I'd like us to take on a telepresence robot: a humanoid on wheels that someone drives from another town with a headset and gloves. The people asking are single sites (a museum, a hospital, a lab). Each orders one, wants its own colours and will ask for small changes, so plan on about ten a year.

The operator has to look round, lean over a table, pick things up and hand them to people, with 1 kg in each hand at full stretch. He should see in depth, hear, speak, and feel what the fingertips touch. The control side is set up for 35 powered axes, wheels and fingers included, so keep to that. Eyes at least 1.4 m up, under 1.85 m tall, footprint within 700 mm wide and 650 mm deep, at least 750 mm from shoulder to fingertip, and no more than 70 kg so that it goes into a van. It runs on 48 V, takes 200 W on average and has to last four hours. It works indoors on level floors and 1:12 ramps, at 3 km/h. People stand next to it, so it needs an emergency stop they can hit. After that it must stay standing and the arms mustn't drop on anyone. If an arm fails, one fitter should be able to swap it on site.

It's a premium product, so good drives are fine, but don't spend money where nobody will notice. We're a small machine shop with a few fitters. At ten a year there's no money for moulds or dies, and nobody has days to spend on hand-fitting a frame.

# The design

**What the brief loads**

The arms set the joints. With 1 kg held 0.72 m from the shoulder, the payload alone asks 1 × 9.81 × 0.72 = 7.1 N m. With the arm's own weight I estimate 16.4 N m. The base has to hold a 1650 mm body upright while it leans, brakes and stands with its power cut. On a 1:12 ramp the slope pulls 63 × 9.81 × 0.083 = 51 N.

**Standing when the power is cut**

Two wheels that balance would give the smallest base, but the robot would fall over as soon as someone hit the stop. So two driven wheels carry it, with one castor in front and one behind. Four rigid supports would rock on a real floor and could unload a drive wheel. The front castor is therefore bolted rigid under the floor plate, where a bow needs firm support, and the rear one rides on a sprung rocker. Its spring is fitted 17 mm short: 17 × 35.2 = 598 N, on a lever of 52 against 272 mm, which gives 114 N at the castor.

The wheels are bought 12 inch rims with 390 mm air tyres on a 518 mm track. Each needs 51 × 0.195 / 2 = 5.0 N m on the ramp, and its drive is rated 12. The brakes give 2 × 9 / 0.195 = 92 N, which holds the robot on the ramp and stops it from 1 m/s in about 0.35 m on the level.

Weight belongs low. The floor plate is 6 mm steel, about 6.4 kg, where aluminium would weigh 2.2. The battery stands on it behind the axle, against the bow.

**Bowing without tipping**

One hinge at the waist, bent by 55 degrees, would carry the shoulders 498 × sin 55° = 408 mm forward. Split into 35 degrees at the waist and 20 at the chest, they go 308 × sin 35° + 190 × sin 55° = 332 mm, so I pay for a second pitch joint. Waist yaw and roll complete the trunk.

The axes add up to 35: two wheels, four in the trunk, three in the neck, seven in each arm and six in each hand.

**One joint, built eight times**

Waist, chest and shoulders share one construction: frameless motor, strain wave gear with its own output bearing, hollow shaft, brake, encoders and a round driver board. The trunk has four with size 25 gears at 160:1 (rated 47 N m, peak 123). The shoulders have four with size 17 at 100:1 (16 and 37). End shield, brake, board and cap are the same in all eight. The 0.6 N m brake holds 96 N m at the waist and 60 at the shoulder.

In the full bow with both loaded arms level, I estimate 89 N m at the waist. That is above the gear's rating and leaves the brake only 7 N m. The robot is near tipping there too, so the controller bars the pose, and the bar starts at 75 N m, just above the full bow with 1 kg carried in each hand. That bow asks an estimated 72 N m, for a short time, and leaves the brake 24.

**An elbow that fits in a sleeve**

The shoulder's rotary joint would be about 92 mm long across an elbow whose cover is 88 mm wide. So the elbow is driven along the arm. An 8 × 2 ball screw lifts a crosshead, and two push rods, one on each side of the screw, pull a 24 mm crank. The lever is shortest, about 10.8 mm, with the arm straight. There 8 N m asks about 740 N and the 15 N m peak about 1390 N, against a screw rated 2.0 kN dynamic.

**Each axis below the shoulder, against its drive**

These are the worst standing loads with 1 kg in the hand, estimated, against the rated torque:
- arm yaw 7.84 against 7.8 N m
- elbow 7.8 against 8
- forearm roll 1.8 against 2
- wrist pitch 1.9 against 2
- wrist yaw 1.5 against 1.6

Wrist pitch uses a self-locking linear actuator in the cuff.

A finger gives 0.3 N m. Hooked under a 1 kg handle, four fingers need 2.5 N × 0.05 m = 0.12 N m each. At the tip of a straight finger, whose second joint bends along with the first, the same drive gives only 0.3 / (0.05 + 1.65 × 0.058) = 2.1 N, so a pinch is for light things. Each finger has one lead screw actuator that locks itself, and a link bends its second joint. The thumb swings 100 degrees; at 85 it faces the index finger.

The neck's three servos are rated 1 N m and peak at 3. A head of about 0.8 kg lying level, with its centre some 80 mm out, asks 0.6 N m, so they can hold it there.

**Frames from plate, skins from powder**

Without dies, and with little time for fitting, the frames are laser-cut 6061 plates that meet on milled edges. Screws pull each dowelled frame square, then the dowel holes are reamed through both pieces together. Where an idler bearing faces a drive, the axle is bonded last, where the bearing puts it, so nobody has to shim. The shoulder yoke and arm hanger carry the whole arm round a corner, so they are milled from 7075.

The skins are sintered PA12, mostly 2.5 mm thick, sanded and painted. That needs no tool, and another customer's colour or change costs little. Screw bosses grow inward from the skin to the frame. Front shells are screwed from behind through the frame, so their faces show no heads. The lower panels are too wide for the chamber and are built standing aslant.

**Power, stop and leads**

The pack holds 48 × 21 = 1008 Wh; four hours at 200 W take 800. Either mushroom button, at the back or on the front of the chest, opens two relays in series for the 48 V drives and a third for the 12 V ones, so the brakes close while the computer stays on. A resistor takes what the motors feed back.

Most supplies and signals rise in two separate bundles that bow out round the waist and chest. The hand's cable hangs in a free 270 mm loop under the armpit, where the way round the shoulder takes 200 at most. It parts at a coupler in the chest.

**Building it, and changing an arm**

The joints are built on the bench. Then come chassis, pedestal, waist, spine and chest, then the arms from shoulder to wrist, the head, the shells, and last the wheels. To change an arm, the fitter takes off the chest's rear cover and the upper arm's two shells, opens the coupler, frees the hand's cable from its tie at the armpit, unplugs the lead at the shoulder roll drive, and undoes the eight screws on that drive's output.

**Check against the brief**

- 35 axes: met.
- Eyes 1558 mm up (at least 1400), height 1650 mm (under 1850): met.
- Width 603 of 700 mm over the tyres, depth 636 of 650 mm with both castors swung outward: met.
- Reach 844 mm (at least 750): met.
- Mass 63 of 70 kg: met as an estimate, to be weighed.
- 1 kg in each hand at full stretch: missed as a lasting hold. The shoulder needs 16.4 N m and is rated 16, and arm yaw is at its limit. Both are well under their peaks, so short lifts are fine. The shoulder gears and arm yaw drives must be a stronger series; fit and weight have to be worked out. Elbow and wrist pass by under a tenth on estimates, so their loads must be measured, with the wrist's new brake in place.
- Leaning over a table: partly met. With 1 kg in each hand at full stretch the full bow is barred. Even with the arms hanging it asks an estimated 49 N m against 47 rated, so how long the waist can hold it has to be worked out. It needs a stronger gear and brake and more weight behind the axle, unless the buyers say that a smaller bow will do.
- Looking round: met, as neck and waist turn 80 + 60 = 140 degrees each way.
- Picking up 1 kg: met by a handle, at 0.12 of 0.3 N m a finger; without one, to be tested.
- Four hours at 200 W on 48 V: met, with 208 Wh to spare.
- 3 km/h: met on clear floors; the drive gives 1.02 m/s, or 3.7 km/h. Missed where the floor isn't known to be clear: there it keeps to 0.4 m/s, or 1.4 km/h, and needs larger castors or the buyers' word on their floors.
- 1:12 ramp: torque met; grip at the foot of the ramp to be tested.
- Emergency stop that people can hit: met from in front with the arms down, but not yet from behind. The button at the back is 590 mm up, where ISO 13850 asks for 600 to 1700, so it must go at least 10 mm higher. With it alone someone in front would have to reach round and down. A second one therefore sits on the front of the chest, 1245 mm up and wired in series; whether people can reach it past the arms and in a bow is to be tested.
- Stays standing after a stop: to be tested. Braking at 92 N shifts the load about 74 mm. Forwards that takes 67 of the 140 mm to the slanting tipping edge; in reverse a stop takes 107 of 121 with the rocker's give, as the weak spots show.
- Arms held after a stop: partly met. Shoulders, arm yaw, elbows and forearms have brakes, and wrist pitch and fingers lock. Wrist yaw and the neck have no brake and sink against their gears. The wrist yaw servo needs a holding brake. If that lengthens the palm, both wrist drives must be stronger too: 10 mm add 1 × 9.81 × 0.01 = 0.1 N m, which is all they have left.
- Arm swapped by one fitter: to be tested.
- Stereo cameras 66 mm apart, microphones, speaker, fingertip sensors: met.
- No moulds or dies: met. Hours of fitting: to be tested.
- Cost: not costed; drives and made parts must be priced for ten a year before release.

Weak spots: after reversing, the rear castor swings inward. With its kingpin 208 mm from the axle, like the front one's, that would leave about 83 mm to the tipping edge. The brakes would take 67 of that at any speed, and the rocker's give would move the centre of mass back another 39. So the kingpin stands 292 mm behind the axle, which leaves about 121 mm, and the rear lower panel is cut out over the rocker. Here the brakes take 61. The rocker then gives 23 mm, 252 mm behind the axle, and the centre of mass, 499 mm up, moves back another 499 × 23 / 252 = 46 mm, so 14 are left. The castor reaches 92 mm out behind the panel, where it can catch a foot, so it needs a guard that fits in the 14 mm of depth left. The full bow with both loaded arms level leaves an estimated 14 mm, and 2 if the waist is also turned 26 degrees, so the controller forbids that pose. It also bars driving with under 100 mm in hand, as a stop takes 67, and reversing with under 110, as that stop takes 61 + 46 = 107. It holds reversing to 0.25 m/s, or 63 × 0.25² / 2 = 2.0 J; even with only 110 − 46 = 64 mm left, tipping takes 2.5 J. The 56 mm castor wheels take floor joints of about 4 mm, but no door sill. At 3 km/h it could trip on one and fall, so the controller holds it to 0.4 m/s except on floors known to be clear. It then carries 63 × 0.4² / 2 = 5 J. Tipping takes 6 J even with only 100 mm in hand, as the centre of mass must rise 10 mm. The body is open to dust, so its vents need filters, and the cooling has to be worked out with them.

The model that follows is still without the stronger shoulder gears and arm yaw drives, the wrist yaw brake, the higher rear button and the castor guard. All of them hold up release: you asked for 1 kg at full stretch, and people stand beside the robot.

design.py (build123d, millimetres) builds the pieces and their assembly, and ends with product, the parts list, where each made piece names the folder of its shop programs. Its other words: bodies: what moves as one, the first standing still; joins: how the copies of a body hold; joints: a tree, each at 0 in the pose drawn; flexible: thin and springy; stops: copies that meet at the end of a range; loops: pins that close a linkage; couples: gears, screws, belts and cables; rolls: how it runs on the floor; springs: their two ends; cables: drawn only; order: each copy with the way it comes from, and how far; show: about six seconds of the product at work; along: threaded on before the wire is fixed; yearly: how many are made in a year; spec: the ratings, loads, sizes and flows of such a product; drives: what moves each axis; tools: tool points with their payload; tolerances: datums, sizes and fits that matter, by piece. Part 1 of 6:

FILE: design.py
"""Wheeled humanoid avatar with 35 axes. +x is its left, -y its front; the wheel axle lies at y = 0."""
import cmath
import math
from bisect import bisect
from collections import namedtuple
from contextlib import contextmanager
from functools import cache
from itertools import accumulate

from build123d import *


# ---------------------------------------------------------------- axes
AXLE_Z, TRACK, TYRE_W = 195, 518, 85
WAIST_Z, CHEST_Z, SHOULDER_Z, NECK_Z = 757, 1065, 1255, 1462
SHOULDER_X = 218
UPPER_ARM, FOREARM, WRIST_DROP = 281, 305, 26
POSE = {1: dict(pitch=-11, roll=6, yaw=20, elbow=22, twist=-6, flex=10, tilt=-17, swing=5, thumb=41),
        -1: dict(pitch=-11, roll=5, yaw=16, elbow=22, twist=-18, flex=10, tilt=-12, swing=40, thumb=23)}
CURL = {"index": 0, "middle": 0, "ring": 2, "little": 4}

# ---------------------------------------------------------------- screws and fits
PITCH = {2: 0.4, 2.5: 0.45, 3: 0.5, 4: 0.7, 5: 0.8, 6: 1, 8: 1.25}
CLEAR = {2: 2.4, 2.5: 2.9, 3: 3.4, 4: 4.5, 5: 5.5, 6: 6.6, 8: 9}
SINK = 2.24  # a countersunk head, in screw diameters (ISO 10642)
PILOT_PLAY = 0.04  # comes off each spigot
BEARING_PRESS, PRESS, BOND, SLIP = 0.01, 0.02, 0.03, 0.02  # of a bearing or hub, and of a rod or dowel; the play for retaining compound; that of a sliding fit
FLOAT = 0.2  # round what finds its own place and is then bonded there
LEAD_IN = 0.4
DOWEL, DOWEL_IN = 4, 6  # pressed so far into a milled edge; the plate over it slides on
BUNDLE_D, LEAD_D, TIE_T, TIE_W, TIE_FOOT = 14.6, 5, 1.2, 6, 2  # screwed cable ties

# ---------------------------------------------------------------- strain wave joints
# z = 0 is the gear's mounting face; the output looks up through the link's plate, the motor hangs below.
Joint = namedtuple("Joint", "name od ring cup pilot out spigot plate fix fix_pcd bolt bolt_pcd stator ratio")
LARGE = Joint("Waist", 85, 30, 62, 62, 56, 24, 8, 4, 76, 5, 42, 22, 160)  # size 25 gear unit
SMALL = Joint("Shoulder", 62, 22, 46, 45, 40, 16, 6, 3, 56, 3, 30, 16, 100)  # size 17 gear unit
GEAR_SCREWS = 8  # on each ring; their friction bears three times the greatest standing torque
MOTOR_OD, STATOR_OD, STATOR_ID, ROTOR_OD = 62, 50, 31, 30
WEB, STATOR_SUNK, SHIELD_T, SHIELD_PCD = 8, 9, 5, 56  # the web holds the shaft seal and the front bearing
SHAFT_D, SHAFT_BORE, ROTOR_SEAT, HUB_SEAT, HUB_FLAT, DISC_SEAT = 12, 5, 14, 10, 4.5, 8
SHAFT_SEAL, STEM_SEAL, SEAL_LAND, LIP_SQUEEZE = (12, 18, 3), (3, 6, 2), 11.95, 0.1  # bore, outside, width; the bearing slides over the seal's land
O_RING, O_RING_GROOVE = 1, (1.4, 0.75)  # its cord; the groove in the gear's ring, wide and deep
WAVE_HUB, WAVE_TOP, CIRCLIP_RECESS = (1, 8), 9, 18  # the wave generator's hub and its top, over the housing's face
CIRCLIP, CIRCLIP_GROOVE = (1, 1.8, 3.3), (9.6, 1.1, 0.9)  # DIN 471 10 x 1: thickness, back and lugs; the groove's diameter, width and edge
BRAKE_D, BRAKE_H, BRAKE_PCD, BRAKE_SCREW_ANGLE, SPACER_H = 40, 12, 34, 60, 6
WAVE_WASHER, WAVE_ROOM = (20.6, 17.6, 0.2, 1.2), 1  # outside, inside, thickness, height; its gap behind the rear bearing
CODE_DISC_D, CODE_TRACK_R = 25, 11
PLUG_Y, PLUG_PEG_Y = 15.5, 17.25  # Micro-Fit 3.0 bus plugs
DRIVER_D, BOARD_T, CAP_D, CAP_H, CAP_FLANGE = 45, 1.6, 50, 30, 2.5
BEARINGS = {"6801": (12, 21, 5, 14.9), "F6800": (10, 19, 5, 12.6)}  # bore, outside, width, inner ring
BEARING_FLANGE, BALL_TRACK = (21, 1), (0.5, 1.4)  # of the F6800; deep and wide
MOTOR_SEAT, IDLER_SEAT, IDLER_HEAD, IDLER_L = BEARINGS["6801"][1] + SLIP, BEARINGS["6801"][0] + FLOAT, (14, 5), 15
ENCODER_D, ENCODER_H, ENCODER_HOLES = 22, 9, 28
STEM_D, STEM_TOP, STEM_MAGNET = 3, -4.5, (4, 2)
LEAD_HOLE, LEAD_BUSH_D, PHASE_PADS = (0, -21.8), 4, [(-14, -6), (-7.5, -10.5), (7.5, -10.5)]  # the motor's leads pass beside the brake to the board
BRAKE_PLUG, AXIS_PLUG_R, AXIS_PLUG_ANGLE = (-16, 7), 18.5, -45  # on the board

# ---------------------------------------------------------------- base
FLOOR_Z, FLOOR_T, DECK_Z, DECK_T = 85, 6, 292, 8
CHASSIS_X, CHASSIS_Y, SIDE_T, CHASSIS_W = 190, 110, 8, 402
SIDE_SCREWS_Y = -95, 0, 95
BODY_Y, BODY_TOP, BODY_CORNER, BODY_SHOULDER, BODY_WALL = 134, 254, 22, 18, 3
SILL_X, SILL_Y, SILL_TOP, SILL_FACET, SILL_PANEL = 210, 143, 138, (22, 9), (182, 1)  # its flared foot; the recess's half width and depth
BULGE_R, BULGE_X = 56, 213  # over each gearbox
BODY_PORTS = [(168, 178, 24, 32), (166, 153, 14, 9)]  # x, z, wide, high
BODY_VENTS_X, BODY_VENTS_Z, BODY_FEET_X, BODY_SCREW = (16, 48, 80, 112), 190, (24, 156), (-85, 225)
DRIVE_D, DRIVE_L, DRIVE_PILOT, DRIVE_PCD = 110, 110, 70, 90
HUB_X, HUB_PCD, HUB_T, RIM_D, RIM_LIP = 236, 48, 10, 305, 336
COVER_X, COVER_DISH, COVER_PCD, HUB_CAP_D = 300, 15, 76, 104
SCOOPS, TREAD_BLOCKS = (60, 180, 300), 30
TREAD_LINES, TREAD_LINE_W = {0: 1, -30: 4.6, 30: 4.6}, 1  # fine grooves round the tyre: from its middle, and their floor under its crown
CASTORS = [(-88, -208), (100, 292)]  # their kingpins; the rear one stands further out, to hold the robot when it stops in reverse
CASTOR_PLATE, CASTOR_HOLES, CASTOR_T, CASTOR_D, CASTOR_W, CASTOR_TRAIL = (90, 60), (74, 44), 4, 56, 28, 40
CASTOR_HEAD_D, CASTOR_HEAD_H, CASTOR_LEG_T, FOOT_D, FOOT_Y, FOOT_LIFT = 54, 23, 3, 52, -15, 22  # a levelling castor: its foot is screwed down to park
ROCKER_PIVOT, ROCKER_W, ROCKER_T, ROCKER_PIN, ROCKER_BUSH = (60, 98), 30, 20, 8, (10, 9.5, 15, 1)  # y, z; the bush as the wrist's
ROCKER_STOP, ROCKER_STOP_PIN, ROCKER_STOP_HOLE, ROCKER_RANGE = (29, -1), 6, 11, (-2.95, 6.9)  # the hole from the pivot; the pin in it ends both ways
SADDLE_W, SADDLE_Y, SADDLE_STEP, SADDLE_SLOT_H, SADDLE_ROOF, SADDLE_HOLES = 68, (48, 130), 94, 24, 6, (52, (74, 120))
DIE_SPRING, DIE_SPRING_Y = (25, 12.5, 47), 112  # ISO 10243, 64 free
BATTERY, BATTERY_AT, BATTERY_HOLES = (230, 78, 140), (-72, 185), (190, 50)  # behind the axle and opposite the front castor's open side, against the bow
CONTROLLER, CONTROLLER_AT, CONTROLLER_HOLES = (140, 70, 30), (-60, 92), 128
DECK_Y, APRON_SLANT = 200, 45
SKIRT_SCREWS, SKIRT_LEG, SKIRT_LEG_D = [(35, -186), (160, -178)], (180, -22), 10

# ---------------------------------------------------------------- pedestal
PEDESTAL_X, PEDESTAL_Y, PEDESTAL_T, YAW_Z = 88, 52, 8, 675
PEDESTAL_SCREWS_X, TRAY_T, TRAY_Z, TRAY_SCREWS_Z = (-70, 0, 70), 3, (330, 620), (345, 605)
SHIELD_SCREWS = [(x, z) for x in (-58, 58) for z in (520, 635)]
PELVIS_BACK_SCREWS = [(x, z) for x in (-36, 36) for z in (520, 635)]
COMPUTER, COMPUTER_Z, VESA = (36, 100, 100), 420, 75
ROUTER, ROUTER_Z, CONVERTER, CONVERTER_Z, BOX_HOLES = (22, 70, 60), 520, (22, 70, 60), 530, 48
POWER_BOARD, POWER_MIDDLE, POWER_HOLES, POWER_Z = (96, 156), (0, 8), [(u, v) for u in (-43, 43) for v in (-65, 0, 65)], 430
STANDOFF_H = 16  # leaves 13 behind the board; the relays' blades (ISO 7588) stand 9.4 out of it
POWER_PLUGS = {"battery": (-22, -55), "converter": (4, -58), "stop": (4, -26), "wheels": (-38, 48), "body": (-24, 48), "right arm": (-10, 48), "left arm": (4, 48),
               "12 V in": (26, -57), "computer": (42, -40), "neck": (43, -16), "right hand": (23, 22), "left hand": (36, 22), "control": (32, 40), "resistor": (-33, 59), "wheel stop": (39, 74)}
POWER_PEGS = [(u, -2.3) for u in (-6.2, 6.2)]  # of the Mega-Fit plug
RESISTOR, RESISTOR_FOOT, RESISTOR_HOLES, RESISTOR_TAGS, RESISTOR_Z = (50, 16, 16), (29, 2), [(-19.85, -10.7), (19.85, 10.7)], 70, 585
FAN, FAN_HOLES, FAN_Z = (15, 40, 40), 32, 585
STOP_AT, STOP_D, PANEL_T = (0, 152, 590), 22, 4
CHEST_STOP_AT = 0, -120, 1245  # the second stop button, in series with the one at the back
SWITCH_AT, TETHER_AT, PANEL_D = (0, 157, 535), (0, 162, 480), 16
PEDESTAL_TIE = (76, 575)

# ---------------------------------------------------------------- waist and spine
TURNTABLE, TURNTABLE_T = (156, 146), 8
TABLE_TOP = YAW_Z + LARGE.plate + 1 + TURNTABLE_T - WAIST_Z  # from the waist's centre
RING_R = 46  # round a large gear
CROSS_X, CROSS_T, CROSS_LOW, CROSS_HUB_R, BEAM_EAR = 53, 8, -19, 28, 3
BEAM_TOP, BEAM_SCREWS_Z, BEAM_DOWELS_Z = {-1: 28, 1: 38}, {-1: (-11, 15), 1: (8, 32)}, {-1: (7, 23), 1: (16, 24)}  # of the front and the rear beam
BEAM_PLUG_X, BEAM_PLUG = 41, (16, 7, 22, 2.5)  # thread and head: across, long
ROLL_POSTS, POST_D, BUFFER, ROLL_STOP = [(36.5, 47), (55, 54.5), (-55, 54.5)], 14, (15, 15), 18  # the rear beam lands on their buffers, 3 degrees past the roll's range
BRACKET_Y, BRACKET_T, BRACKET_FOOT, BRACKET_NECK, BRACKET_SCREW_X, BRACKET_DOWEL_X = -68, 12, 86, 48, 30, 18
REAR_BRACKET_Y = RING_R + CROSS_T + 1
SPINE_X, SPINE_T, SPINE_Y, SPINE_L = CROSS_X + CROSS_T + 1, 8, 40, CHEST_Z - WAIST_Z
SPINE_WEB_T, SPINE_WEB_Z, SPINE_SCREWS_Z, SPINE_DOWELS_Z = 4, (90, 240), (102, 228), (114, 216)
ABDOMEN_SCREWS = [(x, z) for x in (-44, 44) for z in (865, 965)]
FLANK_SCREWS = [(24, 875), (24, 975), (55, 922)]
SPINE_TIES = {-1: (-17, 220), 1: (6, 220)}  # on the front and the rear web

# ---------------------------------------------------------------- chest frame
CHEEK_X, CHEEK_T, CHEST_Y, CHEST_T = SPINE_X + SPINE_T + 1, 8, 36, 6
CHEEK_TOP, CHEEK_SCREWS_Z, CHEEK_DOWELS_Z, CHEST_LOW = 1212, (1145, 1198), (1155, 1188), 1132
SHOULDER_PLATE_X, SHOULDER_PLATE_H, SHOULDER_SCREW_Z, SHOULDER_DOWEL_Z, SHOULDER_DOWEL = 144, 78, 12, 24, 3
NECK_DECK_Z, NECK_DECK_T, NECK_DECK_X, NECK_DECK_SCREW_X = 1334, 8, 40, 28
CHEST_SCREWS = [(x, z) for x in (-48, 48) for z in (1232, 1310)]
RIB_SCREWS = [(x, z) for x in (-48, 48) for z in (1143, 1170)]
CHEST_BACK_SCREWS = [(x, z) for x in (-26, 26) for z in (1232, 1310)]
RIB_BACK_SCREWS = [(x, z) for x in (-26, 26) for z in (1141, 1170)]
CHEST_TIES, COUPLER_TIE, ARMPIT_TIE, COUPLER_L = {-1: (-17, 1160), 1: (13, 1186)}, (63, 1271), (112, 1230), 56
SOCKET_SCREWS = [(y, 33) for y in (-28, 28)]

# ---------------------------------------------------------------- neck and head
SERVO, SERVO_TOP, HORN_D, HORN_T, HORN_PCD = (28.5, 46.5, 34), 11.25, 20.5, 2, 16
HORN_SUNK = 3
SERVO_SIDE_HOLES = [(y, z) for y in (-4, -28) for z in (-6, 6)]
SERVO_FACE_HOLES = [(x, y) for x in (-11, 11) for y in (8, -24)]
SERVO_END_HOLES = [(x, z) for x in (-8, 8) for z in (-6, 6)]
NECK_FOOT_Z, NECK_FOOT_T, NECK_W, NECK_PLATE_T, NECK_SCREW_X = NECK_DECK_Z + NECK_DECK_T + SERVO[2] + HORN_T, 12, 38, 4, 12.5
NECK_CROSS_T, NECK_CROSS_Y, NECK_CROSS_H = 2.5, 27, 22
COLLAR_SCREWS = [(-23, 1434), (23, 1434)]
ROLL_SERVO_Y = NECK_CROSS_Y + NECK_CROSS_T + HORN_T + SERVO[2] / 2
HEAD_BASE_Z, HEAD_T, HEAD_FRONT, HEAD_REAR = NECK_Z + SERVO[1] - SERVO_TOP, 3, -26, 76
EYE_X, EYE_Z, LENS_D, GLASS_D, LENS_Y, CAMERA_HOLES = 33, 1558, 31, 15, -68, 20
STUD_X, STUD_Z, STUD_Y, STUD_D = 60, 1562, -52, 9
EAR_X, EAR_Y, EAR_Z, EAR_D, EAR_SPIGOT = 81, 62, 1558, 34, 14
FACE_SCREWS = [(s * x, z) for s in (-1, 1) for x, z in ((38, 1522), (22, 1594))]
HEAD_BACK_SCREWS = [(-12, 1538), (12, 1538)]
SPEAKER_D, SPEAKER_Z = 28, 1522

# ---------------------------------------------------------------- upper arm; from the shoulder's centre, x outward
YOKE_X, YOKE_Y, YOKE_R, YOKE_RING = SHOULDER_PLATE_X + SMALL.plate + 1 - SHOULDER_X, -24, 21, 34
HANGER_Y, HANGER_T, SHELF_Z, SHELF_T, SHELF_X, SHELF_BACK = YOKE_Y - SMALL.plate - 1, 6, -46, 8, 28, 32
YAW_D, YAW_L, YAW_PILOT, YAW_BRAKE_L, YAW_PCD, YAW_OUT, YAW_OUT_PCD = 54, 52, 30, 11, 44, 40, 22  # the brake's housing is its pilot
ARM_BACK_SCREWS = [(x, SHELF_Z + SHELF_T / 2) for x in (-8, 8)]
HANGER_TIE_Z = SHELF_Z + SHELF_T / 2
ARM_SEAM, ARM_SEAM_BENDS, ARM_SHELL_SCREWS = 22, (-116, -152), [(37, -52), (35, -88)]

# ---------------------------------------------------------------- elbow; from its axis, z up the upper arm
ARM_TOP, ARM_TOP_T = UPPER_ARM + SHELF_Z - YAW_L - 3, 8
ARM_X, ARM_T, ARM_Y, ARM_SCREW_Y, ARM_DOWELS_Y = 20, 4, (-10, 16), 3, (-5.5, 11.5)  # the two struts
JAW_X, JAW_T, JAW_HOLE, JAW_SCREW, JAW_DOWELS, ARM_TIE = ARM_X + ARM_T, 5, (14, 25, 11), (-4, 43), [(9, 44), (15, 12)], (19, 37)  # the cheeks that they carry
BAR_Z, BAR_T, BAR_BACK, COVER_SCREW_X = 81, 8, 21, 10
SPINDLE_Y, SPINDLE_D, SPINDLE_L, SPINDLE_BRAKE_L, SPINDLE_PILOT, SPINDLE_PCD, SCREW_D, SCREW_LEAD, NUT_THREAD = -11, 30, 72, 12, 17, 25, 8, 2, 14
GUIDE_X, GUIDE_Y, GUIDE_D, GUIDE_L, BUSH_D, BUSH_L = 12.5, -27.5, 6, 105, 10, 45
CRANK_R, CRANK_LEVEL, ELBOW_RANGE = 24, 63.5, 125  # the crank lies level at this bend; its lever is 11 at both ends of the range
PUSH_ROD, PUSH_ROD_T, PUSH_ROD_X, CROSSHEAD_X, CROSSHEAD_T, ROD_PIN = 50, 5, 13, ARM_X - 0.5, 12, 5  # one on each side of the screw, in line with it
BLOCK_X, BLOCK_Z, BLOCK_Y, BLOCK_SCREW_Z, BLOCK_DOWEL_Y, BLOCK_BOSS = JAW_X - 1.5, -42, 16, -36, 9, 0.5
BLOCK_WEB_Z, BLOCK_WEB_Y, BLOCK_WEB_HOLES = -61, (-2, 4), (13, -54, 8)  # x, z, diameter
ELBOW_AXLE, ELBOW_AXLE_L = BEARINGS["F6800"][0], 60

# ---------------------------------------------------------------- forearm and wrist
FORE_T, FORE_Y, FORE_SCREW_Y, MOUNT_Z, MOUNT_T, MOUNT_Y = 3, 14, 8, -166, 8, 24
TWIST_D, TWIST_L, TWIST_PCD, TWIST_OUT, TWIST_OUT_PCD, TWIST_Z = 36, 94, 31, 23, 16, -171  # with the brake behind its motor
FORE_BACK_SCREWS = [(10, BLOCK_SCREW_Z), (-10, BLOCK_SCREW_Z), (0, MOUNT_Z + MOUNT_T / 2)]
FORE_SEAM, FORE_SHELL_SCREWS, FORE_TIE = 10, [(-33, -98), (33, -98)], (-6.5, -153)
CUFF_TOP, CUFF_WEB_X, CUFF_WEB_T, CUFF_Y = FOREARM + TWIST_Z, -11, 5, 18  # from the wrist's upper axis
CUFF_SCREWS = [(y, z) for y in (-14, 14) for z in (40, 92)]
MINI, MINI_TOP, MINI_HORN, MINI_HORN_T, MINI_PCD = (24, 48, 26), 10, 16, 1.5, 11
MINI_ROWS, MINI_HOLE_X, MINI_SEAT = (-20, -29), 7, 2  # the four threads in each of its sides; the wall under the screws' heads
WRIST_CRANK, WRIST_CRANK_SET, WRIST_RANGE = 18, -4, 60  # so set, its lever is 9 at both ends of the range
CUFF_PIVOT, CUFF_ACTUATOR, CUFF_EYE, CUFF_ROD = (16, 118), (24, 18, 76), (6, 7), (6, 68)  # the case; its eye's width and stand-off
TONGUE_Y, TONGUE_R, EAR_GAP, WRIST_Y, WRIST_LEG_T = 7.1, 5.5, 8, 11, 2.5
WRIST_PIN, WRIST_BUSH = 4, (5.5, 6, 9.5, 0.75)  # the bush's outside, length, flange and its thickness

# ---------------------------------------------------------------- hand; from the wrist's lower axis, x toward its back
FINGERS = {"index": (-30, -124), "middle": (-10, -124), "ring": (10, -110), "little": (30, -110)}  # knuckles: y, z
PALM_X, PALM_Y, PALM_TOP, PALM_CHEEK = (-19, 11), 42, -45, 4  # its two cheeks hold the wrist's servo
PALM_PADS_Y, PALM_PAD, PALM_PAD_Z, PALM_HOLLOW, PALM_BALL = (-29, 21), (22, 40, 2), -69, 6, 9  # on its two mounds; the ball of the thumb stands out so far
PROXIMAL, DISTAL, FINGER_W, KNUCKLE_W, TONGUE_W, FINGER_SLOT = 50, 58, 17, 11, 10, 3.6
PLAIN_TIPS, FORCE_PAD, FORCE_PAD_UP = {"ring": 54, "little": 42}, (1.5, 7, 12), 13  # the lengths of the two slim tips; their small dark pads
ROD_X, COUPLER, KNUCKLE_PIN, LINK_PIN, FINGER_LINK_T, PRINT_PLAY = 5.5, 5.3, 3, 2, 3, 0.3
KNURL, KNURL_L, HINGE_PLAY = 0.08, 2.5, 0.1  # a hinge pin is knurled at its trailing end, and plain where the links turn on it; all its holes are reamed
PALM_PIN_L, PUNCH_PLAY = 40, 0.6  # beyond a pin's end its hole is so much wider, for the punch
ACTUATOR, ACTUATOR_X, ACTUATOR_Z, ACTUATOR_PIVOT_Z = (10, 14, 44), -1, 18, 58
SENSOR_T, SENSOR_W, SENSOR_X, SENSOR_Z, SENSOR_SUNK = 2.5, 13, -6, (-32, -52.5), 1
PINCH_ANGLE, PINCH_L = 45, 6  # the pad runs on round the tip's corner, so that the thumb's and a finger's meet flat
THUMB_BOSS, THUMB_BOSS_Z = (15, 2.5), -12  # on the thumb's back
THUMB_AT, THUMB_HUB_Z, THUMB_HUB_R, THUMB_JOINT, THUMB_SLOPE, THUMB_W, THUMB_TIP_W = (-9, -30), (-38, -24), 8, (68, -68), 60, 28, (23, 19)
THUMB_REST, THUMB_SWING, THUMB_BEND = 95, 100, 70  # swung by 85 it stands opposite the index finger, by 99 opposite the middle one
THUMB_LUG_R, THUMB_LUG_T, THUMB_AXLE, AXLE_PLAY = 7, 5.5, 8, 0.05
THUMB_MOTOR, THUMB_MOTOR_Z, THUMB_HEX, THUMB_MOTOR_HOLES = (10, 12, 36), -50, (5, 5), [(-3.5, -3.5), (3.5, -3.5)]  # its hub: across flats, long
HAND_BOARD, HAND_BOARD_Z, HAND_BOARD_HOLE_Y = (62, 38), -69, 20
HAND_PLUGS, THUMB_LEAD, THUMB_LEAD_HOLE = (9, 8, 15), (-34, -58.5), (4, 24)  # pitch of the drives' plugs, of the fingertips', and their rows
HAND_EDGE_PLUGS = {"arm bus": (-21.3, 14), "wrist servo": (26.8, -5.5), "cuff actuator": (26.8, 6.8)}
HAND_BACK_SCREWS, HAND_BACK_SEAT = [(0, -46), (20, -93)], 21.5  # the upper one comes from the palm, the lower one from outside

# ---------------------------------------------------------------- skins
# Rows: z, x from, x to, y front, y back, fullness (back, front), y of the widest line. Depths behind the widest line
WALL, BOSS_D, WELL_D, WELL_BORE, WELL_FLOOR = 2.5, 8, 11, 7, 3


def centred(rows, n, mid=0):
    return tuple((z, -half, half, front, back, rest[0] if rest else n, mid) for z, half, front, back, *rest in rows)


HEAD = centred([(1452, 50, -63, 66, (2.2, 2.9)), (1475, 59, -70, 82, (2.2, 2.8)), (1492, 66, -74, 98, (2.2, 2.7)), (1517, 75, -79, 112, (2.2, 2.6)), (1530, 78, -81, 116, (2.2, 2.5)),
                (1548, 82, -78, 119), (1572, 85, -76, 120), (1650, 85, -76, 120)], (2.2, 2.4), 38)
CROWN = 76  # height of the dome that closes the head
COLLAR = centred([(1412, 50, -39, 39), (1434, 45, -35, 35), (1452, 42, -33, 33), (1476, 43, -34, 34)], 2.2)
CHEST = centred([(1192, 142, -112, 92, 3.3), (1225, 148, -118, 104, 3.3), (1265, 153, -117, 110, 3.2), (1310, 156, -104, 104, 3), (1338, 155, -88, 90, 2.8),
                 (1353, 144, -77, 78, 2.6), (1368, 114, -63, 68, 2.4), (1388, 82, -46, 56, 2.2), (1420, 52, -30, 44, 2.2)], 3, -6)
RIBS = centred([(1018, 133, -129, 118), (1065, 139, -134, 118), (1140, 146, -132, 112), (1196, 143, -122, 102)], 2.4)
ABDOMEN = centred([(764, 139, -127, 128), (836, 137, -126, 124), (893, 129, -120, 114), (950, 120, -110, 104), (990, 113, -102, 98), (1064, 108, -92, 92)], 2.3)
PELVIS = centred([(422, 164, -164, 164), (470, 152, -160, 160), (520, 146, -156, 156), (600, 145, -148, 148), (712, 143, -135, 135)], 2.2)
SKIRT = centred([(310, 275, -258, 258, 3), (350, 275, -228, 228, 3), (385, 272, -197, 197, 2.9), (404, 266, -183, 183, 2.7), (417, 244, -175, 175, 2.5),
                 (429, 202, -170, 170, 2.3), (448, 176, -166, 166, 2.2), (480, 160, -162, 162, 2.2), (515, 153, -159, 159, 2.2), (556, 148, -155, 155, 2.2)], 3)
APRON = centred([(90, 275, -258, 258), (190, 275, -268, 268), (314, 275, -256, 256)], 3)
SOCKET = tuple((x, -r, r, -h, h, 2.2, 0) for x, r, h in [(126, 78, 75), (150, 68, 72), (168, 55, 61), (178, 46, 50), (183, 41, 42)])  # along x
ARM = tuple((*row, (2.8, 2.3), 4) for row in [(-184, -41, 40, -41, 41), (-150, -45, 39.5, -46, 45), (-126, -49, 41.5, -51, 50), (-92, -53, 48, -58, 58), (-58, -55, 53, -64, 66), (-26, -56, 53, -66, 71),
                                             (0, -56, 48, -65, 71), (15, -56, 41, -63, 70), (28, -56, 30, -60, 68), (42, -56, 10, -55, 64)])
RIDGE_H, RIDGE_W, RIDGE_X = 3, 24, (11, 12, 12, 11, 7, -1, -13, -22, -30, -38)  # the crease down the upper arm's front, row by row
ARM_FRONT = tuple((*row, x) for row, x in zip(ARM, RIDGE_X))
ELBOW = centred([(-8, 42, -40, 40), (15, 44, -44, 44), (60, 42, -44, 44), (106, 39.5, -42, 42)], 2.8, -14)
FORE = centred([(-172, 38, -37, 36), (-100, 44, -42, 42), (-40, 49, -45, 47), (8, 48, -44, 48)], 2.4)
CUFF = tuple((*row, 2.6, 0) for row in [(2, -27, 59, -40, 40), (45, -35, 47, -38, 38), (85, -43, 38, -36, 36), (124, -48, 33, -35, 35)])
HAND = tuple((z, -out, out, front, back, 3, 0) for z, out, front, back in [(-138, 17, -46, 45), (-114, 26, -46.5, 46), (-92, 33, -49, 47), (-62, 35, -54, 47), (-36, 31, -47, 41), (-14, 26, -34, 31),
                                                                           (10, 22.5, -24, 24)])

# Trim lines, seen from the front (x, z) or from the side (y, z); a third number is a corner's radius
FACE_SIDE = [(-95, 1459, 1), (-53, 1460, 8), (-22, 1472), (-4, 1488), (8, 1512), (17, 1546), (33, 1584), (68, 1612), (125, 1630, 1), (125, 1665, 1), (-95, 1665, 1)]
HEAD_BACK_SIDE = [(30, 1499, 5), (17, 1484), (2, 1470, 4), (-22, 1465, 1), (-22, 1469, 1), (-1, 1486), (11, 1511), (21, 1546), (39, 1582), (70, 1609), (130, 1628, 1), (130, 1496, 1),
                  (80, 1496)]  # a strip of it runs forward along the jaw
EYE = [(7, 1552), (8, 1569), (26, 1582), (46, 1580), (59, 1571), (69, 1568), (69, 1556), (59, 1552), (46, 1539), (22, 1536)]
COLLAR_EDGE = [(0, 1416), (26, 1419), (56, 1431, 1), (56, 1466, 1), (42, 1464, 2), (33, 1452), (17, 1445), (0, 1444)]
CHEST_EDGE = [(0, 1197), (65, 1201), (119, 1211, 8), (135, 1265), (147, 1312), (154, 1346, 2), (154, 1424, 1), (59, 1424, 1), (38, 1391), (19, 1377), (0, 1374)]
CHEST_BACK_EDGE = [(0, 1200), (50, 1204), (90, 1222), (118, 1228, 8), (127, 1265), (142, 1312), (154, 1346, 2), (154, 1400, 1), (72, 1400, 2), (50, 1376), (25, 1366), (0, 1365)]
RIB_EDGE = [(0, 1056), (32, 1052), (58, 1034), (75, 1023, 7), (106, 1042), (134, 1062), (154, 1076, 1), (154, 1150, 1), (133, 1162), (92, 1176), (43, 1188), (0, 1191)]
RIB_BACK_EDGE = [(0, 1085), (90, 1082), (154, 1078, 1), (154, 1150, 1), (133, 1162), (92, 1176), (43, 1188), (0, 1191)]
ABDOMEN_EDGE = [(0, 769), (55, 774), (105, 788), (146, 812, 1), (146, 988, 1), (98, 987), (68, 993), (52, 1014), (45, 1058, 4), (0, 1058)]
ABDOMEN_SIDE = [(-140, 755, 1), (4, 755, 1), (-2, 830), (-10, 890), (-28, 950), (-46, 1000, 2), (-46, 1075, 1), (-140, 1075, 1)]
FLANK_SIDE = [(6, 806, 3), (1, 835), (-7, 890), (-25, 950), (-38, 986, 4), (0, 996), (22, 1020), (34, 1046, 3), (80, 1040), (140, 1036, 1), (140, 826, 1), (80, 820)]
SHIELD_EDGE = [(0, 426), (47, 430), (88, 446), (111, 472), (129, 509), (143, 551), (152, 580, 1), (152, 664, 1), (122, 680), (69, 692), (0, 696)]
PELVIS_BACK_EDGE = [*SHIELD_EDGE[:7], (152, 664, 1), (122, 686), (80, 699), (0, 701)]
SKIRT_EDGE = [(9, 319, 9), (130, 318), (238, 316, 18), (244, 360), (244, 550, 1), (149, 550, 1), (136, 505), (117, 467), (93, 439), (56, 423), (35, 420, 6), (9, 384, 6)]
APRON_EDGE = [(0, 96), (90, 103), (161, 118, 14), (182, 176), (197, 229), (207, 303, 10), (110, 305), (0, 306)]
SOCKET_EDGE = [(146, 85, 1), (190, 85, 1), (190, -12, 1), (172, -38), (151, -62, 5), (131, -36), (129, 0), (138, 45)]
ARM_EDGE = [(-26, 38, 7), (0, 32), (20, 25), (37, 12), (62, -14, 1), (62, -181, 1), (37, -179, 3), (24, -162), (0, -154), (-24, -159), (-40, -173, 3), (-58, -168, 1), (-58, -124, 1),
            (-34, -119), (-16, -98), (-14, -64), (-23, -30), (-36, -1, 5), (-30, 18)]
ARM_BACK_EDGE = [(-28, 14, 6), (0, 12), (30, 2), (46, 0), (62, -14, 1), (62, -178, 1), (-58, -174, 1), (-58, -124, 1), (-36, -118), (-28, -90), (-30, -40)]
ELBOW_SIDE = [(7, -3, 12), (55, -3, 1), (55, 100, 1), (-5, 100, 3), (2, 50)]
FORE_SIDE = [(-55, 4, 1), (8, 4, 5), (16, -30), (12, -70), (-6, -112), (-27, -167, 4), (-55, -167, 1)]
FORE_BACK_SIDE = [(19, -24, 6), (15, -72), (-2, -114), (-20, -168, 3), (55, -168, 1), (55, -24, 1)]
FORE_SCOOP = [(0, -82), (22, -75), (37.5, -52), (44, -26), (45, -6), (45, 14, 1), (0, 14)]
CUFF_EDGE = [(-15, 118, 8), (65, 117, 1), (65, 10, 1), (10, 14, 10), (1, 66)]
CUFF_PANEL_EDGE = [(-56, 106, 1), (-24, 102, 5), (-10, 62), (-3, 20), (-9, 6, 6), (-40, 10, 1)]
SOCKET_NOTCH = [(0, -44), (-26, -46), (-40, -58), (-46, -90, 1), (90, -90, 1), (90, -34, 1), (30, -40)]
HAND_EDGE = [(13, 7, 3), (44, 7, 1), (44, -119, 1), (13, -117, 2), (8, -129), (0, -134), (-8, -128), (-7, -114), (1, -102), (14, -99, 2), (14, -84), (8, -60), (9, -42), (15, -20)]
HAND_SIDE = [(-64, 14, 1), (56, 14, 1), (56, -100, 1), (10, -114), (-39.5, -118, 2), (-41, -142, 1), (-64, -142, 1)]

X, Y, Z, O = Vector(1, 0, 0), Vector(0, 1, 0), Vector(0, 0, 1), Vector(0, 0, 0)


# ================================================================ features
def polar(count, pcd, start=0):
    return [(pcd / 2 * math.cos(a), pcd / 2 * math.sin(a)) for a in (math.radians(start + 360 * k / count) for k in range(count))]


def grid(u, v):
    return [(a * u / 2, b * v / 2) for a in (-1, 1) for b in (-1, 1)]


def at_x(x, points, dy=0, dz=0):
    return [Vector(x, y + dy, z + dz) for y, z in points]


def at_y(y, points, dx=0, dz=0):
    return [Vector(x + dx, y, z + dz) for x, z in points]


def at_z(z, points, dx=0, dy=0):
    return [Vector(x + dx, y + dy, z) for x, y in points]


def across_x(x):
    """A sketch plane (y, z) at x; it looks toward +x."""
    return Plane.YZ.offset(x)


def across_y(y):
    """A sketch plane (x, z) at y; it looks toward -y."""
    return Plane.XZ.offset(-y)


def rod(at, way, d, length):
    return Solid.make_cylinder(d / 2, length, Plane(Vector(at), z_dir=way))


def boss(points, way, d, length):
    add([rod(p, way, d, length) for p in points])


def drill(points, way, d, depth):
    add([rod(p, way, d, depth) for p in points], mode=Mode.SUBTRACT)


def tap(points, way, m, depth):
    """Blind threads, their core holes three pitches deeper."""
    drill(points, way, round(m - PITCH[m], 2), depth + 3 * PITCH[m])
    drill(points, way, m, depth)


def bore(points, way, d, depth):
    """Reamed or bored fits, with a lead-in at the mouth."""
    drill(points, way, d, depth)
    add([Solid.make_cone(d / 2 + LEAD_IN, d / 2, LEAD_IN, Plane(Vector(p), z_dir=way)) for p in points], mode=Mode.SUBTRACT)


def ream(points, way, d, depth):
    """Blind dowel holes, with the drill's point."""
    drill(points, way, d, depth)
    add([Solid.make_cone(d / 2, 0, 0.3 * d, Plane(Vector(p) + way * depth, z_dir=way)) for p in points], mode=Mode.SUBTRACT)


def dowel_holes(points, way, d=DOWEL):
    ream(points, way, d - PRESS, DOWEL_IN + 1)


def countersink(points, way, m, depth):
    drill(points, way, CLEAR[m], depth)
    add([Solid.make_cone(SINK * m / 2, CLEAR[m] / 2, (SINK * m - CLEAR[m]) / 2, Plane(Vector(p), z_dir=way)) for p in points], mode=Mode.SUBTRACT)


def block(x, y, z, mode=Mode.ADD):
    """A box between two values on each axis."""
    with Locations((sum(x) / 2, sum(y) / 2, sum(z) / 2)):
        Box(abs(x[1] - x[0]), abs(y[1] - y[0]), abs(z[1] - z[0]), mode=mode)


def both(v):
    return -v, v


def outline(points):
    """A polygon in the sketch; a third number is the radius of that corner."""
    face = Face(Wire.make_polygon([p[:2] for p in points]))
    for x, y, r in (p for p in points if len(p) > 2):
        face = face.fillet_2d(r, [face.vertices().sort_by_distance((x, y, 0))[0]])
    add(face)


def symmetric(half):
    """A whole outline from its right half."""
    return [*half, *((-p[0], *p[1:]) for p in reversed(half) if p[0])]


def turned(profile):
    """Revolves (r, z) about z."""
    with BuildSketch(Plane.XZ) as half:
        outline(profile)
    revolve(half.sketch, Axis.Z)


# ================================================================ sculpted shells
UPRIGHT = Plane(O, x_dir=Z, z_dir=Y)


def smooth(fine, spans, start, end):
    """A spline through even steps along these points; it leaves and arrives in the given directions."""
    run = [0, *accumulate((b - a).length for a, b in zip(fine, fine[1:]))]
    spots = [(bisect(run, s := run[-1] * k / spans) - 1, s) for k in range(1, spans)]
    points = [fine[0], *(fine[i] + (fine[i + 1] - fine[i]) * ((s - run[i]) / (run[i + 1] - run[i])) for i, s in spots), fine[-1]]
    return Edge.make_spline(points, [way.normalized() * (run[-1] / spans) for way in (start, end)], parameters=list(range(spans + 1)), scale=False)


def cross_section(x, y0, y1, z0, z1, above, below, mid, ridge=None):
    """Two half superellipses across X that meet at their widest line, mid; the lower one may rise to a crease at y = ridge."""
    y, half = (y0 + y1) / 2, (y1 - y0) / 2

    def arc(high, power, start=0, end=math.pi):
        turns = [start + (end - start) * k / 200 for k in range(201)]
        return [Vector(x, y + half * math.copysign(abs(math.cos(t)) ** (2 / power), math.cos(t)), mid + high * round(math.sin(t), 12) ** (2 / power)) for t in turns]

    back = smooth(arc(z1 - mid, above), 12, Z, -Z)
    if ridge is None:
        return Wire([back, smooth(arc(z0 - mid, below), 12, -Z, Z)])
    crest, wide = math.acos(math.copysign(abs((ridge - y) / half) ** (below / 2), ridge - y)), min(RIDGE_W, ridge - y0, y1 - ridge)
    up, down = ([p - Z * RIDGE_H * max(0, 1 - abs(p.Y - ridge) / wide) ** 2 for p in arc(z0 - mid, below, *span)] for span in ((0, crest), (crest, math.pi)))
    return Wire([back, smooth(up, 6, -Z, up[-1] - up[-2]), smooth(down, 6, down[1] - down[0], Z)])


def evened(rows):
    """Rows at even steps, on curves that pass through the given ones and never overshoot them."""
    steps = [math.hypot(b[0] - a[0], max(abs(v - u) for u, v in zip(a[1:5], b[1:5]))) for a, b in zip(rows, rows[1:])]
    rates = [[(v - u) / h for u, v in zip(a, b)] for a, b, h in zip(rows, rows[1:], steps)]
    slopes = [rates[0], *([2 * p * q / (p + q) if p * q > 0 else 0 for p, q in zip(a, b)] for a, b in zip(rates, rates[1:])), rates[-1]]
    out, count = [], min(2 * len(rows) + 2, 26)
    for i in range(count):
        s, k = i * sum(steps) / (count - 1), 0
        while k < len(steps) - 1 and s > steps[k]:
            s, k = s - steps[k], k + 1
        t, h = s / steps[k], steps[k]
        out.append([(1 + 2 * t) * (1 - t) ** 2 * a + t * (1 - t) ** 2 * h * p + t * t * (3 - 2 * t) * b + t * t * (t - 1) * h * q for a, b, p, q in zip(rows[k], rows[k + 1], slopes[k], slopes[k + 1])])
    return out


@cache
def skin(rows, inset=0.0, crown=None, along_x=False):
    """The smooth solid through the rows; with inset, the room that far inside it, which runs past its open ends."""
    rows = [(*r[:5], *(r[5] if isinstance(r[5], tuple) else (r[5], r[5])), *r[6:]) for r in rows]
    if crown:
        top, x0, x1, y0, y1, above, below, mid = rows.pop()
        apex = (y0 + y1) / 2
        for f in (0.97, 0.92, 0.85, 0.75, 0.62, 0.48, 0.33, 0.2, 0.1):
            rows.append((top - crown * (1 - math.sqrt(1 - f * f)), x0 * f, x1 * f, apex + (y0 - apex) * f, apex + (y1 - apex) * f, 2 + (above - 2) * f, 2 + (below - 2) * f, apex + (mid - apex) * f))
    rows = evened(rows)
    if inset:
        inner = []
        for k, row in enumerate(rows):
            a, b = rows[max(k - 1, 0)], rows[min(k + 1, len(rows) - 1)]
            slopes = [(b[i] - a[i]) / (b[0] - a[0]) * (-1) ** i for i in range(1, 5)]
            steepest = max(slopes, key=abs)
            rise = inset * steepest / math.hypot(1, steepest)
            inner.append([row[0] + rise, *(row[i] + (-1) ** i * (m * rise - inset * math.hypot(1, m)) for i, m in enumerate(slopes, 1)), *row[5:]])
        inner[0][0] = min(inner[0][0], rows[0][0] - 1)
        if not crown:
            inner[-1][0] = max(inner[-1][0], rows[-1][0] + 1)
        rows = inner
    return Solid.make_loft([(Plane.XY if along_x else UPRIGHT) * cross_section(*row) for row in rows])


def trim_line(points, spans=1):
    """A smooth closed curve inside these points, held into the corners that have a radius."""
    poles = []
    for before, point, after in zip(points[-1:] + points, points, points[1:] + points[:1]):
        p = Vector(point[:2])
        reach = [(Vector(q[:2]) - p).normalized() * min(1.5 * point[2], (Vector(q[:2]) - p).length / 2.2) for q in (before, after)] if len(point) > 2 else None
        poles += [p + reach[0], p, p + reach[1]] if reach else [p]
    curve = Edge.make_bspline(poles, range(len(poles) + 1), 3, periodic=True)
    return Face(Wire([curve.trim(k / spans, (k + 1) / spans) for k in range(spans)] if spans > 1 else [curve]))


def from_front(points, y0=-300, y1=300, spans=1):
    return Solid.extrude(across_y(y1) * trim_line(points, spans), -Y * (y1 - y0))


def from_side(points, x0=-300, x1=300):
    return Solid.extrude(across_x(x0) * trim_line(points), X * (x1 - x0))


def panel(rows, *trims, wall=WALL, **form):
    """The part of a skin that lies inside all the trims, as a shell."""
    add(skin(rows, **form))
    add(skin(rows, wall, **form), mode=Mode.SUBTRACT)
    for trim in trims:
        add(trim, mode=Mode.INTERSECT)


def posts(rows, points, way, d, wall=WALL, **form):
    """Bosses from these points out to the shell."""
    add([s for p in points for s in (rod(p, way, d, 300) & skin(rows, wall / 2, **form)).solids()])


def insert_posts(rows, points, way, **form):
    """Bosses for M3 heat-set inserts."""
    posts(rows, points, way, BOSS_D, **form)
    drill(points, way, 4, 9)


def screw_posts(rows, points, way, size=2.9, depth=10, **form):
    """Bosses for thread-forming screws."""
    posts(rows, points, way, round(2.7 * size), **form)
    drill(points, way, round(0.8 * size, 1), depth)


def screw_wells(rows, points, way, **form):
    """Hollow bosses whose floors take an M3 screw from outside."""
    posts(rows, points, way, WELL_D, **form)
    drill([p + way * WELL_FLOOR for p in points], way, WELL_BORE, 300)
    drill(points, way, CLEAR[3], WELL_FLOOR)


def handed(side):
    """Pieces are drawn for the left; the right one is their mirror image."""
    if side < 0:
        mirror(about=Plane.YZ, mode=Mode.REPLACE)


@cache
def make_face_shell():
    with BuildPart() as face:
        panel(HEAD, from_side(FACE_SIDE), crown=CROWN)
        add([from_front([(s * x, z) for x, z in EYE], y1=-10) for s in (-1, 1)], mode=Mode.SUBTRACT)
        insert_posts(HEAD, at_y(HEAD_FRONT, FACE_SCREWS), -Y, crown=CROWN)
    return face.part


@cache
def make_head_back():
    with BuildPart() as back:
        panel(HEAD, from_side(HEAD_BACK_SIDE), crown=CROWN)
        screw_wells(HEAD, at_y(HEAD_REAR, HEAD_BACK_SCREWS), Y, crown=CROWN)
        for s in (-1, 1):  # seats for the ears
            boss([(s * (EAR_X - 9), EAR_Y, EAR_Z)], X * s, EAR_D + 3, 9)
            drill([(s * EAR_X, EAR_Y, EAR_Z)], X * s, EAR_D + 1, 10)
            drill([(s * EAR_X, EAR_Y, EAR_Z)], -X * s, EAR_SPIGOT, 12)
    return back.part


@cache
def make_ear():
    with BuildPart() as ear:
        r, spigot = EAR_D / 2, EAR_SPIGOT / 2 - 0.1
        turned([(3.1, -8), (spigot - LEAD_IN, -8), (spigot, -8 + LEAD_IN), (spigot, 0), (r, 0), (r, 1.5), (7, 12, 6), (1.5, 12), (1.5, 6), (3.1, 6)])
    return ear.part


@cache
def make_eye_bezel(side=1):
    middle = Vector(EYE_X + 2, EYE_Z)
    with BuildPart() as bezel:
        add(from_front([tuple(Vector(p) - (Vector(p) - middle).normalized() * 0.7)[:2] for p in EYE], y1=HEAD_FRONT))
        add(skin(HEAD, WALL / 2, crown=CROWN), mode=Mode.INTERSECT)
        drill([(EYE_X, HEAD_FRONT - 16, EYE_Z)], -Y, LENS_D + 1, 50)
        drill([(EYE_X, HEAD_FRONT, EYE_Z)], -Y, 16, 16)
        drill(at_y(HEAD_FRONT, polar(2, CAMERA_HOLES + 6, 90), EYE_X, EYE_Z), -Y, 1.8, 9)
        drill([(STUD_X, STUD_Y + 4, STUD_Z)], -Y, STUD_D + 0.6, 20)
        drill([(STUD_X, STUD_Y + 4, STUD_Z)], Y, 5.2, 30)
        handed(side)
    return bezel.part


@cache
def make_neck_collar():
    with BuildPart() as collar:
        panel(COLLAR, from_front(symmetric(COLLAR_EDGE), y1=16))
        screw_posts(COLLAR, at_y(-SERVO[0] / 2 - NECK_PLATE_T, COLLAR_SCREWS), -Y)
    return collar.part


@cache
def make_chest_shell():
    with BuildPart() as shell:
        panel(CHEST, from_front(symmetric(CHEST_EDGE), y1=-7.5))
        insert_posts(CHEST, at_y(-CHEST_Y - CHEST_T, CHEST_SCREWS), -Y)
        boss([CHEST_STOP_AT], Y, 2 * STOP_D + 4, 9)  # flat seat of the stop button
        drill([CHEST_STOP_AT], Y, STOP_D + 0.4, 12)
        drill([Vector(CHEST_STOP_AT) + Y * PANEL_T], Y, 2 * STOP_D - 2, 8)
    return shell.part


@cache
def make_chest_back():
    with BuildPart() as shell:
        panel(CHEST, from_front(symmetric(CHEST_BACK_EDGE), y0=-4.5))
        screw_wells(CHEST, at_y(CHEST_Y + CHEST_T, CHEST_BACK_SCREWS), Y)
    return shell.part


@cache
def make_shoulder_socket(side=1):
    """About the shoulder's pitch axis; open below, for the armpit's cables."""
    with BuildPart() as socket:
        panel(SOCKET, from_front(SOCKET_EDGE), along_x=True)
        add(from_side(SOCKET_NOTCH), mode=Mode.SUBTRACT)
        screw_posts(SOCKET, at_x(SHOULDER_PLATE_X + SMALL.plate, SOCKET_SCREWS), X, along_x=True)
        handed(side)
    return socket.part


@cache
def make_rib_band():
    with BuildPart() as band:
        panel(RIBS, from_front(symmetric(RIB_EDGE), y1=-1.5))
        insert_posts(RIBS, at_y(-CHEST_Y - CHEST_T, RIB_SCREWS), -Y)
    return band.part


@cache
def make_rib_back():
    with BuildPart() as band:
        panel(RIBS, from_front(symmetric(RIB_BACK_EDGE), y0=1.5))
        screw_wells(RIBS, at_y(CHEST_Y + CHEST_T, RIB_BACK_SCREWS), Y)
    return band.part


@cache
def make_abdomen_shell():
    with BuildPart() as shell:
        panel(ABDOMEN, from_front(symmetric(ABDOMEN_EDGE), y1=-1.5), from_side(ABDOMEN_SIDE))
        insert_posts(ABDOMEN, at_y(-SPINE_Y - SPINE_WEB_T, ABDOMEN_SCREWS), -Y)
    return shell.part


@cache
def make_flank_panel(side=1):
    with BuildPart() as flank:
        panel(ABDOMEN, from_side(FLANK_SIDE, x0=1.5))
        screw_wells(ABDOMEN, at_y(SPINE_Y + SPINE_WEB_T, FLANK_SCREWS), Y)
        handed(side)
    return flank.part


@cache
def make_pelvis_shield():
    with BuildPart() as shield:
        panel(PELVIS, from_front(symmetric(SHIELD_EDGE), y1=-1))
        insert_posts(PELVIS, at_y(-PEDESTAL_Y - PEDESTAL_T, SHIELD_SCREWS), -Y)
    return shield.part

@cache
def make_pelvis_back():
    with BuildPart() as back:
        panel(PELVIS, from_front(symmetric(PELVIS_BACK_EDGE), y0=1))
        screw_wells(PELVIS, at_y(PEDESTAL_Y + PEDESTAL_T, PELVIS_BACK_SCREWS), Y)
        for at, d in ((STOP_AT, STOP_D), (SWITCH_AT, PANEL_D), (TETHER_AT, PANEL_D)):  # flat seats of stop button, main switch and socket
            boss([at], -Y, 2 * d + 4, 9)
            drill([at], -Y, d + 0.4, 12)
            drill([Vector(at) - Y * PANEL_T], -Y, 2 * d - 2, 8)
    return back.part


@cache
def make_skirt(side=1):
    """A quarter of the skirt; the rear ones are the front ones turned round. It stands on the deck by two screwed posts and a leg."""
    with BuildPart() as skirt:
        panel(SKIRT, from_front(SKIRT_EDGE, y1=-1.5, spans=16))
        for feet, d in ((at_z(DECK_TOP, SKIRT_SCREWS), BOSS_D), (at_z(DECK_TOP, [SKIRT_LEG]), SKIRT_LEG_D)):
            posts(SKIRT, feet, Z, d)
            boss(feet, Z, d, 20)
        drill(at_z(DECK_TOP, SKIRT_SCREWS), Z, 4, 9)
        handed(side)
    return skirt.part


@cache
def make_lower_panel(rear=False):
    screws = [(s * x, y) for s in (-1, 1) for x, y in SKIRT_SCREWS]
    with BuildPart() as apron:
        panel(APRON, from_front(symmetric(APRON_EDGE), y1=-100), wall=3)
        if rear:  # the castor's rocker swings up here; this panel stands turned round
            with BuildSketch(across_y(-200)):
                with Locations((-ROCKER_X, FLOOR_Z)):
                    RectangleRounded(CASTOR_PLATE[0] + 14, 104, 6)
            extrude(amount=100, mode=Mode.SUBTRACT)
        with BuildPart(mode=Mode.PRIVATE) as shelf:  # hangs under the deck, braced by four ribs
            block(both(180), (-300, -168), (DECK_Z - 4, DECK_Z))
            for x in (-140, -60, 60, 140):
                with BuildSketch(across_x(x)):
                    outline([(-172, DECK_Z - 2), (-300, DECK_Z - 2), (-300, 150), (-250, 150), (-228, 240)])
                extrude(amount=1.5, both=True)
            add(skin(APRON, 1.5), mode=Mode.INTERSECT)
        add(shelf.part)
        drill(at_z(DECK_Z, screws), -Z, CLEAR[3], 4)
    with BuildPart() as aslant:  # too wide for the sinter chamber, it is built corner to corner
        add(apron.part.transform_shape(Matrix(Rot(0, 0, APRON_SLANT).wrapped.Transformation())))
    return aslant.part


def arm_half(s):
    """What lies before (-1) or behind (1) the upper arm's seam, which swings forward above the elbow."""
    high, low = ARM_SEAM_BENDS
    with BuildSketch(across_x(-100), mode=Mode.PRIVATE) as half:
        outline([(ARM_SEAM + s, 100), (ARM_SEAM + s, high, 30), (s, low, 30), (s, -200), (100 * s, -200), (100 * s, 100)])
    return Solid.extrude(half.sketch.face(), X * 200)


@cache
def make_upper_arm_shell(side=1):
    with BuildPart() as shell:
        panel(ARM_FRONT, arm_half(-1), from_front(ARM_EDGE))
        screw_posts(ARM_FRONT, at_y(ARM_SEAM, ARM_SHELL_SCREWS), -Y)
        handed(side)
    return shell.part


@cache
def make_upper_arm_back(side=1):
    with BuildPart() as back:
        panel(ARM, arm_half(1), from_front(ARM_BACK_EDGE))
        screw_wells(ARM, at_y(ARM_SEAM, ARM_SHELL_SCREWS) + at_y(SHELF_BACK, ARM_BACK_SCREWS), Y)
        handed(side)
    return back.part


@cache
def make_elbow_cover():
    with BuildPart() as cover:
        panel(ELBOW, from_side(ELBOW_SIDE))
        screw_wells(ELBOW, [Vector(x, BAR_BACK, BAR_Z + BAR_T / 2) for x in both(COVER_SCREW_X)], Y)
    return cover.part


@cache
def make_forearm_shell():
    with BuildPart() as shell:
        panel(FORE, from_side(FORE_SIDE))
        add(from_front(symmetric(FORE_SCOOP)), mode=Mode.SUBTRACT)
        screw_posts(FORE, at_y(FORE_SEAM, FORE_SHELL_SCREWS), -Y)
    return shell.part


def fore_back_seats():
    return at_y(BLOCK_Y, FORE_BACK_SCREWS[:2]) + at_y(MOUNT_Y, FORE_BACK_SCREWS[2:])


@cache
def make_forearm_back():
    with BuildPart() as back:
        panel(FORE, from_side(FORE_BACK_SIDE))
        screw_wells(FORE, at_y(FORE_SEAM, FORE_SHELL_SCREWS) + fore_back_seats(), Y)
    return back.part


@cache
def make_cuff():
    with BuildPart() as cuff:
        panel(CUFF, from_front(CUFF_EDGE))
        screw_posts(CUFF, at_x(CUFF_WEB_X, CUFF_SCREWS), X)
    return cuff.part


@cache
def make_cuff_panel():
    with BuildPart() as cuff:
        panel(CUFF, from_front(CUFF_PANEL_EDGE))
        screw_wells(CUFF, at_x(CUFF_WEB_X - CUFF_WEB_T, CUFF_SCREWS), -X)
    return cuff.part


@cache
def make_hand_back(side=1):
    with BuildPart() as back:
        panel(HAND, from_front(HAND_EDGE), from_side(HAND_SIDE), wall=2)
        upper, lower = at_x(PALM_X[1], HAND_BACK_SCREWS)
        screw_posts(HAND, [upper], X, 2.2, 8, wall=2)
        posts(HAND, [lower], X, 7, wall=2)
        drill([lower], X, CLEAR[2], 30)
        drill([(HAND_BACK_SEAT, lower.Y, lower.Z)], X, 4.6, 30)
        drill([(0, -PALM_Y, FINGERS["index"][1])], -Y, 3.4, 10)  # the knuckle pin is driven out through its tab
        handed(side)
    return back.part


@cache
def make_wheel_cover():
    """z is the axle, from the rim's lip outward."""
    r, well, seat = RIM_LIP / 2, HUB_CAP_D / 2 - 6, HUB_X + HUB_T - COVER_X
    with BuildPart() as cover:
        turned([(32, seat), (well + WALL, seat), (well + WALL, -COVER_DISH - WALL), (r - 14, -5), (r - 5, -WALL), (r, -WALL), (r, 0), (r - 6, 1, 4), (r - 14, -2), (well + 8, -COVER_DISH),
                (well - 1, -COVER_DISH), (well - 1, -COVER_DISH - 8), (well, -COVER_DISH - 8), (well, seat + 3), (32, seat + 3)])
        with BuildSketch(Plane.XY.offset(-25)):
            for angle in SCOOPS:
                add(trim_line(symmetric([(0, 52), (40, 60), (98, 112, 8), (62, 148), (0, 163)])).rotate(Axis.Z, angle - 90))
        extrude(amount=30, mode=Mode.SUBTRACT)
        drill(at_z(seat, polar(3, COVER_PCD)), Z, CLEAR[4], 3)
    return cover.part


@cache
def make_hub_cap():
    """Three spring legs snap behind the lip of the wheel cover's well; their barbs slope both ways, so that it can be prised off."""
    r, leg = HUB_CAP_D / 2, HUB_CAP_D / 2 - 7.2
    with BuildPart() as cap:
        turned([(leg - 4, 1), (leg - 1.8, -3), (leg - 1.5, -12), (leg - 0.4, -12), (leg + 0.9, -9.3), (leg + 0.9, -8.9), (leg, -8), (leg, 1)])
        with BuildSketch(Plane.XY.offset(-13)):
            with PolarLocations(leg, 3):
                Rectangle(12, 18)
        extrude(amount=15, mode=Mode.INTERSECT)
        with BuildSketch(Plane.XZ):
            with BuildLine():
                TangentArc((0, 9), (r, 1.5), tangent=(1, 0))
                Polyline((r, 1.5), (r, 0), (leg - 6, 0))
                TangentArc((0, 6.5), (leg - 6, 0), tangent=(1, 0))
                Line((0, 6.5), (0, 9))
            make_face()
        revolve(axis=Axis.Z)
    return cap.part


# ================================================================ strain wave joints
def seat_d(size):
    return round(BEARINGS[size][1] - BEARING_PRESS, 2)


def motor_back(j):
    """z of the housing's rear face."""
    return -j.ring - STATOR_SUNK - j.stator - 3


def board_z(j):
    """z of the driver board's face toward the magnets."""
    return motor_back(j) - SHIELD_T - BRAKE_H - SPACER_H


def flatted_bore(z0, z1, play=0):
    """The seat of a hub on the rotor shaft."""
    with BuildSketch(Plane.XY.offset(z0)) as seat:
        Circle((HUB_SEAT + play) / 2)
        with Locations((0, HUB_FLAT + BOND / 2 + 1)):
            Rectangle(HUB_SEAT, 2, mode=Mode.SUBTRACT)
    extrude(seat.sketch, amount=z1 - z0, mode=Mode.SUBTRACT)


def o_ring_r(j):
    return (j.cup + 2 + O_RING) / 2


@cache
def make_gear_ring(j):
    """Circular spline and the crossed roller bearing's outer ring."""
    r, pilot, inside, (wide, deep) = j.od / 2, (j.pilot - PILOT_PLAY) / 2, j.out / 2 + 0.05, O_RING_GROOVE
    groove = [(o_ring_r(j) + s * wide / 2, z - j.ring) for s, z in ((-1, 0), (-1, deep), (1, deep), (1, 0))]
    with BuildPart() as ring:
        turned([(j.cup / 2, -j.ring), *groove, (r, -j.ring), (r, 0), (pilot, 0), (pilot, 3 - LEAD_IN), (pilot - LEAD_IN, 3), (inside, 3), (inside, -10), (j.cup / 2, -10)])
        drill(at_z(0, polar(GEAR_SCREWS, j.fix_pcd)), -Z, CLEAR[j.fix], j.ring)
    return ring.part


@cache
def make_o_ring(j):
    with BuildPart() as ring:
        Torus(o_ring_r(j), O_RING / 2)
    return ring.part


@cache
def make_lip_seal(hole, outside, width):
    """Its back stands on z = 0, and its lip looks up, toward the grease."""
    r, rim, wall = hole / 2, outside / 2 + PRESS, (outside - hole) / 6
    with BuildPart() as seal:
        turned([(r + wall / 2, 0), (rim, 0), (rim, width - wall / 2), (rim - wall / 4, width), (rim - wall, width), (rim - wall, wall), (r + 1.4 * wall, wall), (r + wall, 0.85 * width),
                (r + wall / 4, 0.85 * width), (r - LIP_SQUEEZE, 0.7 * width), (r - LIP_SQUEEZE, 0.6 * width)])
    return seal.part
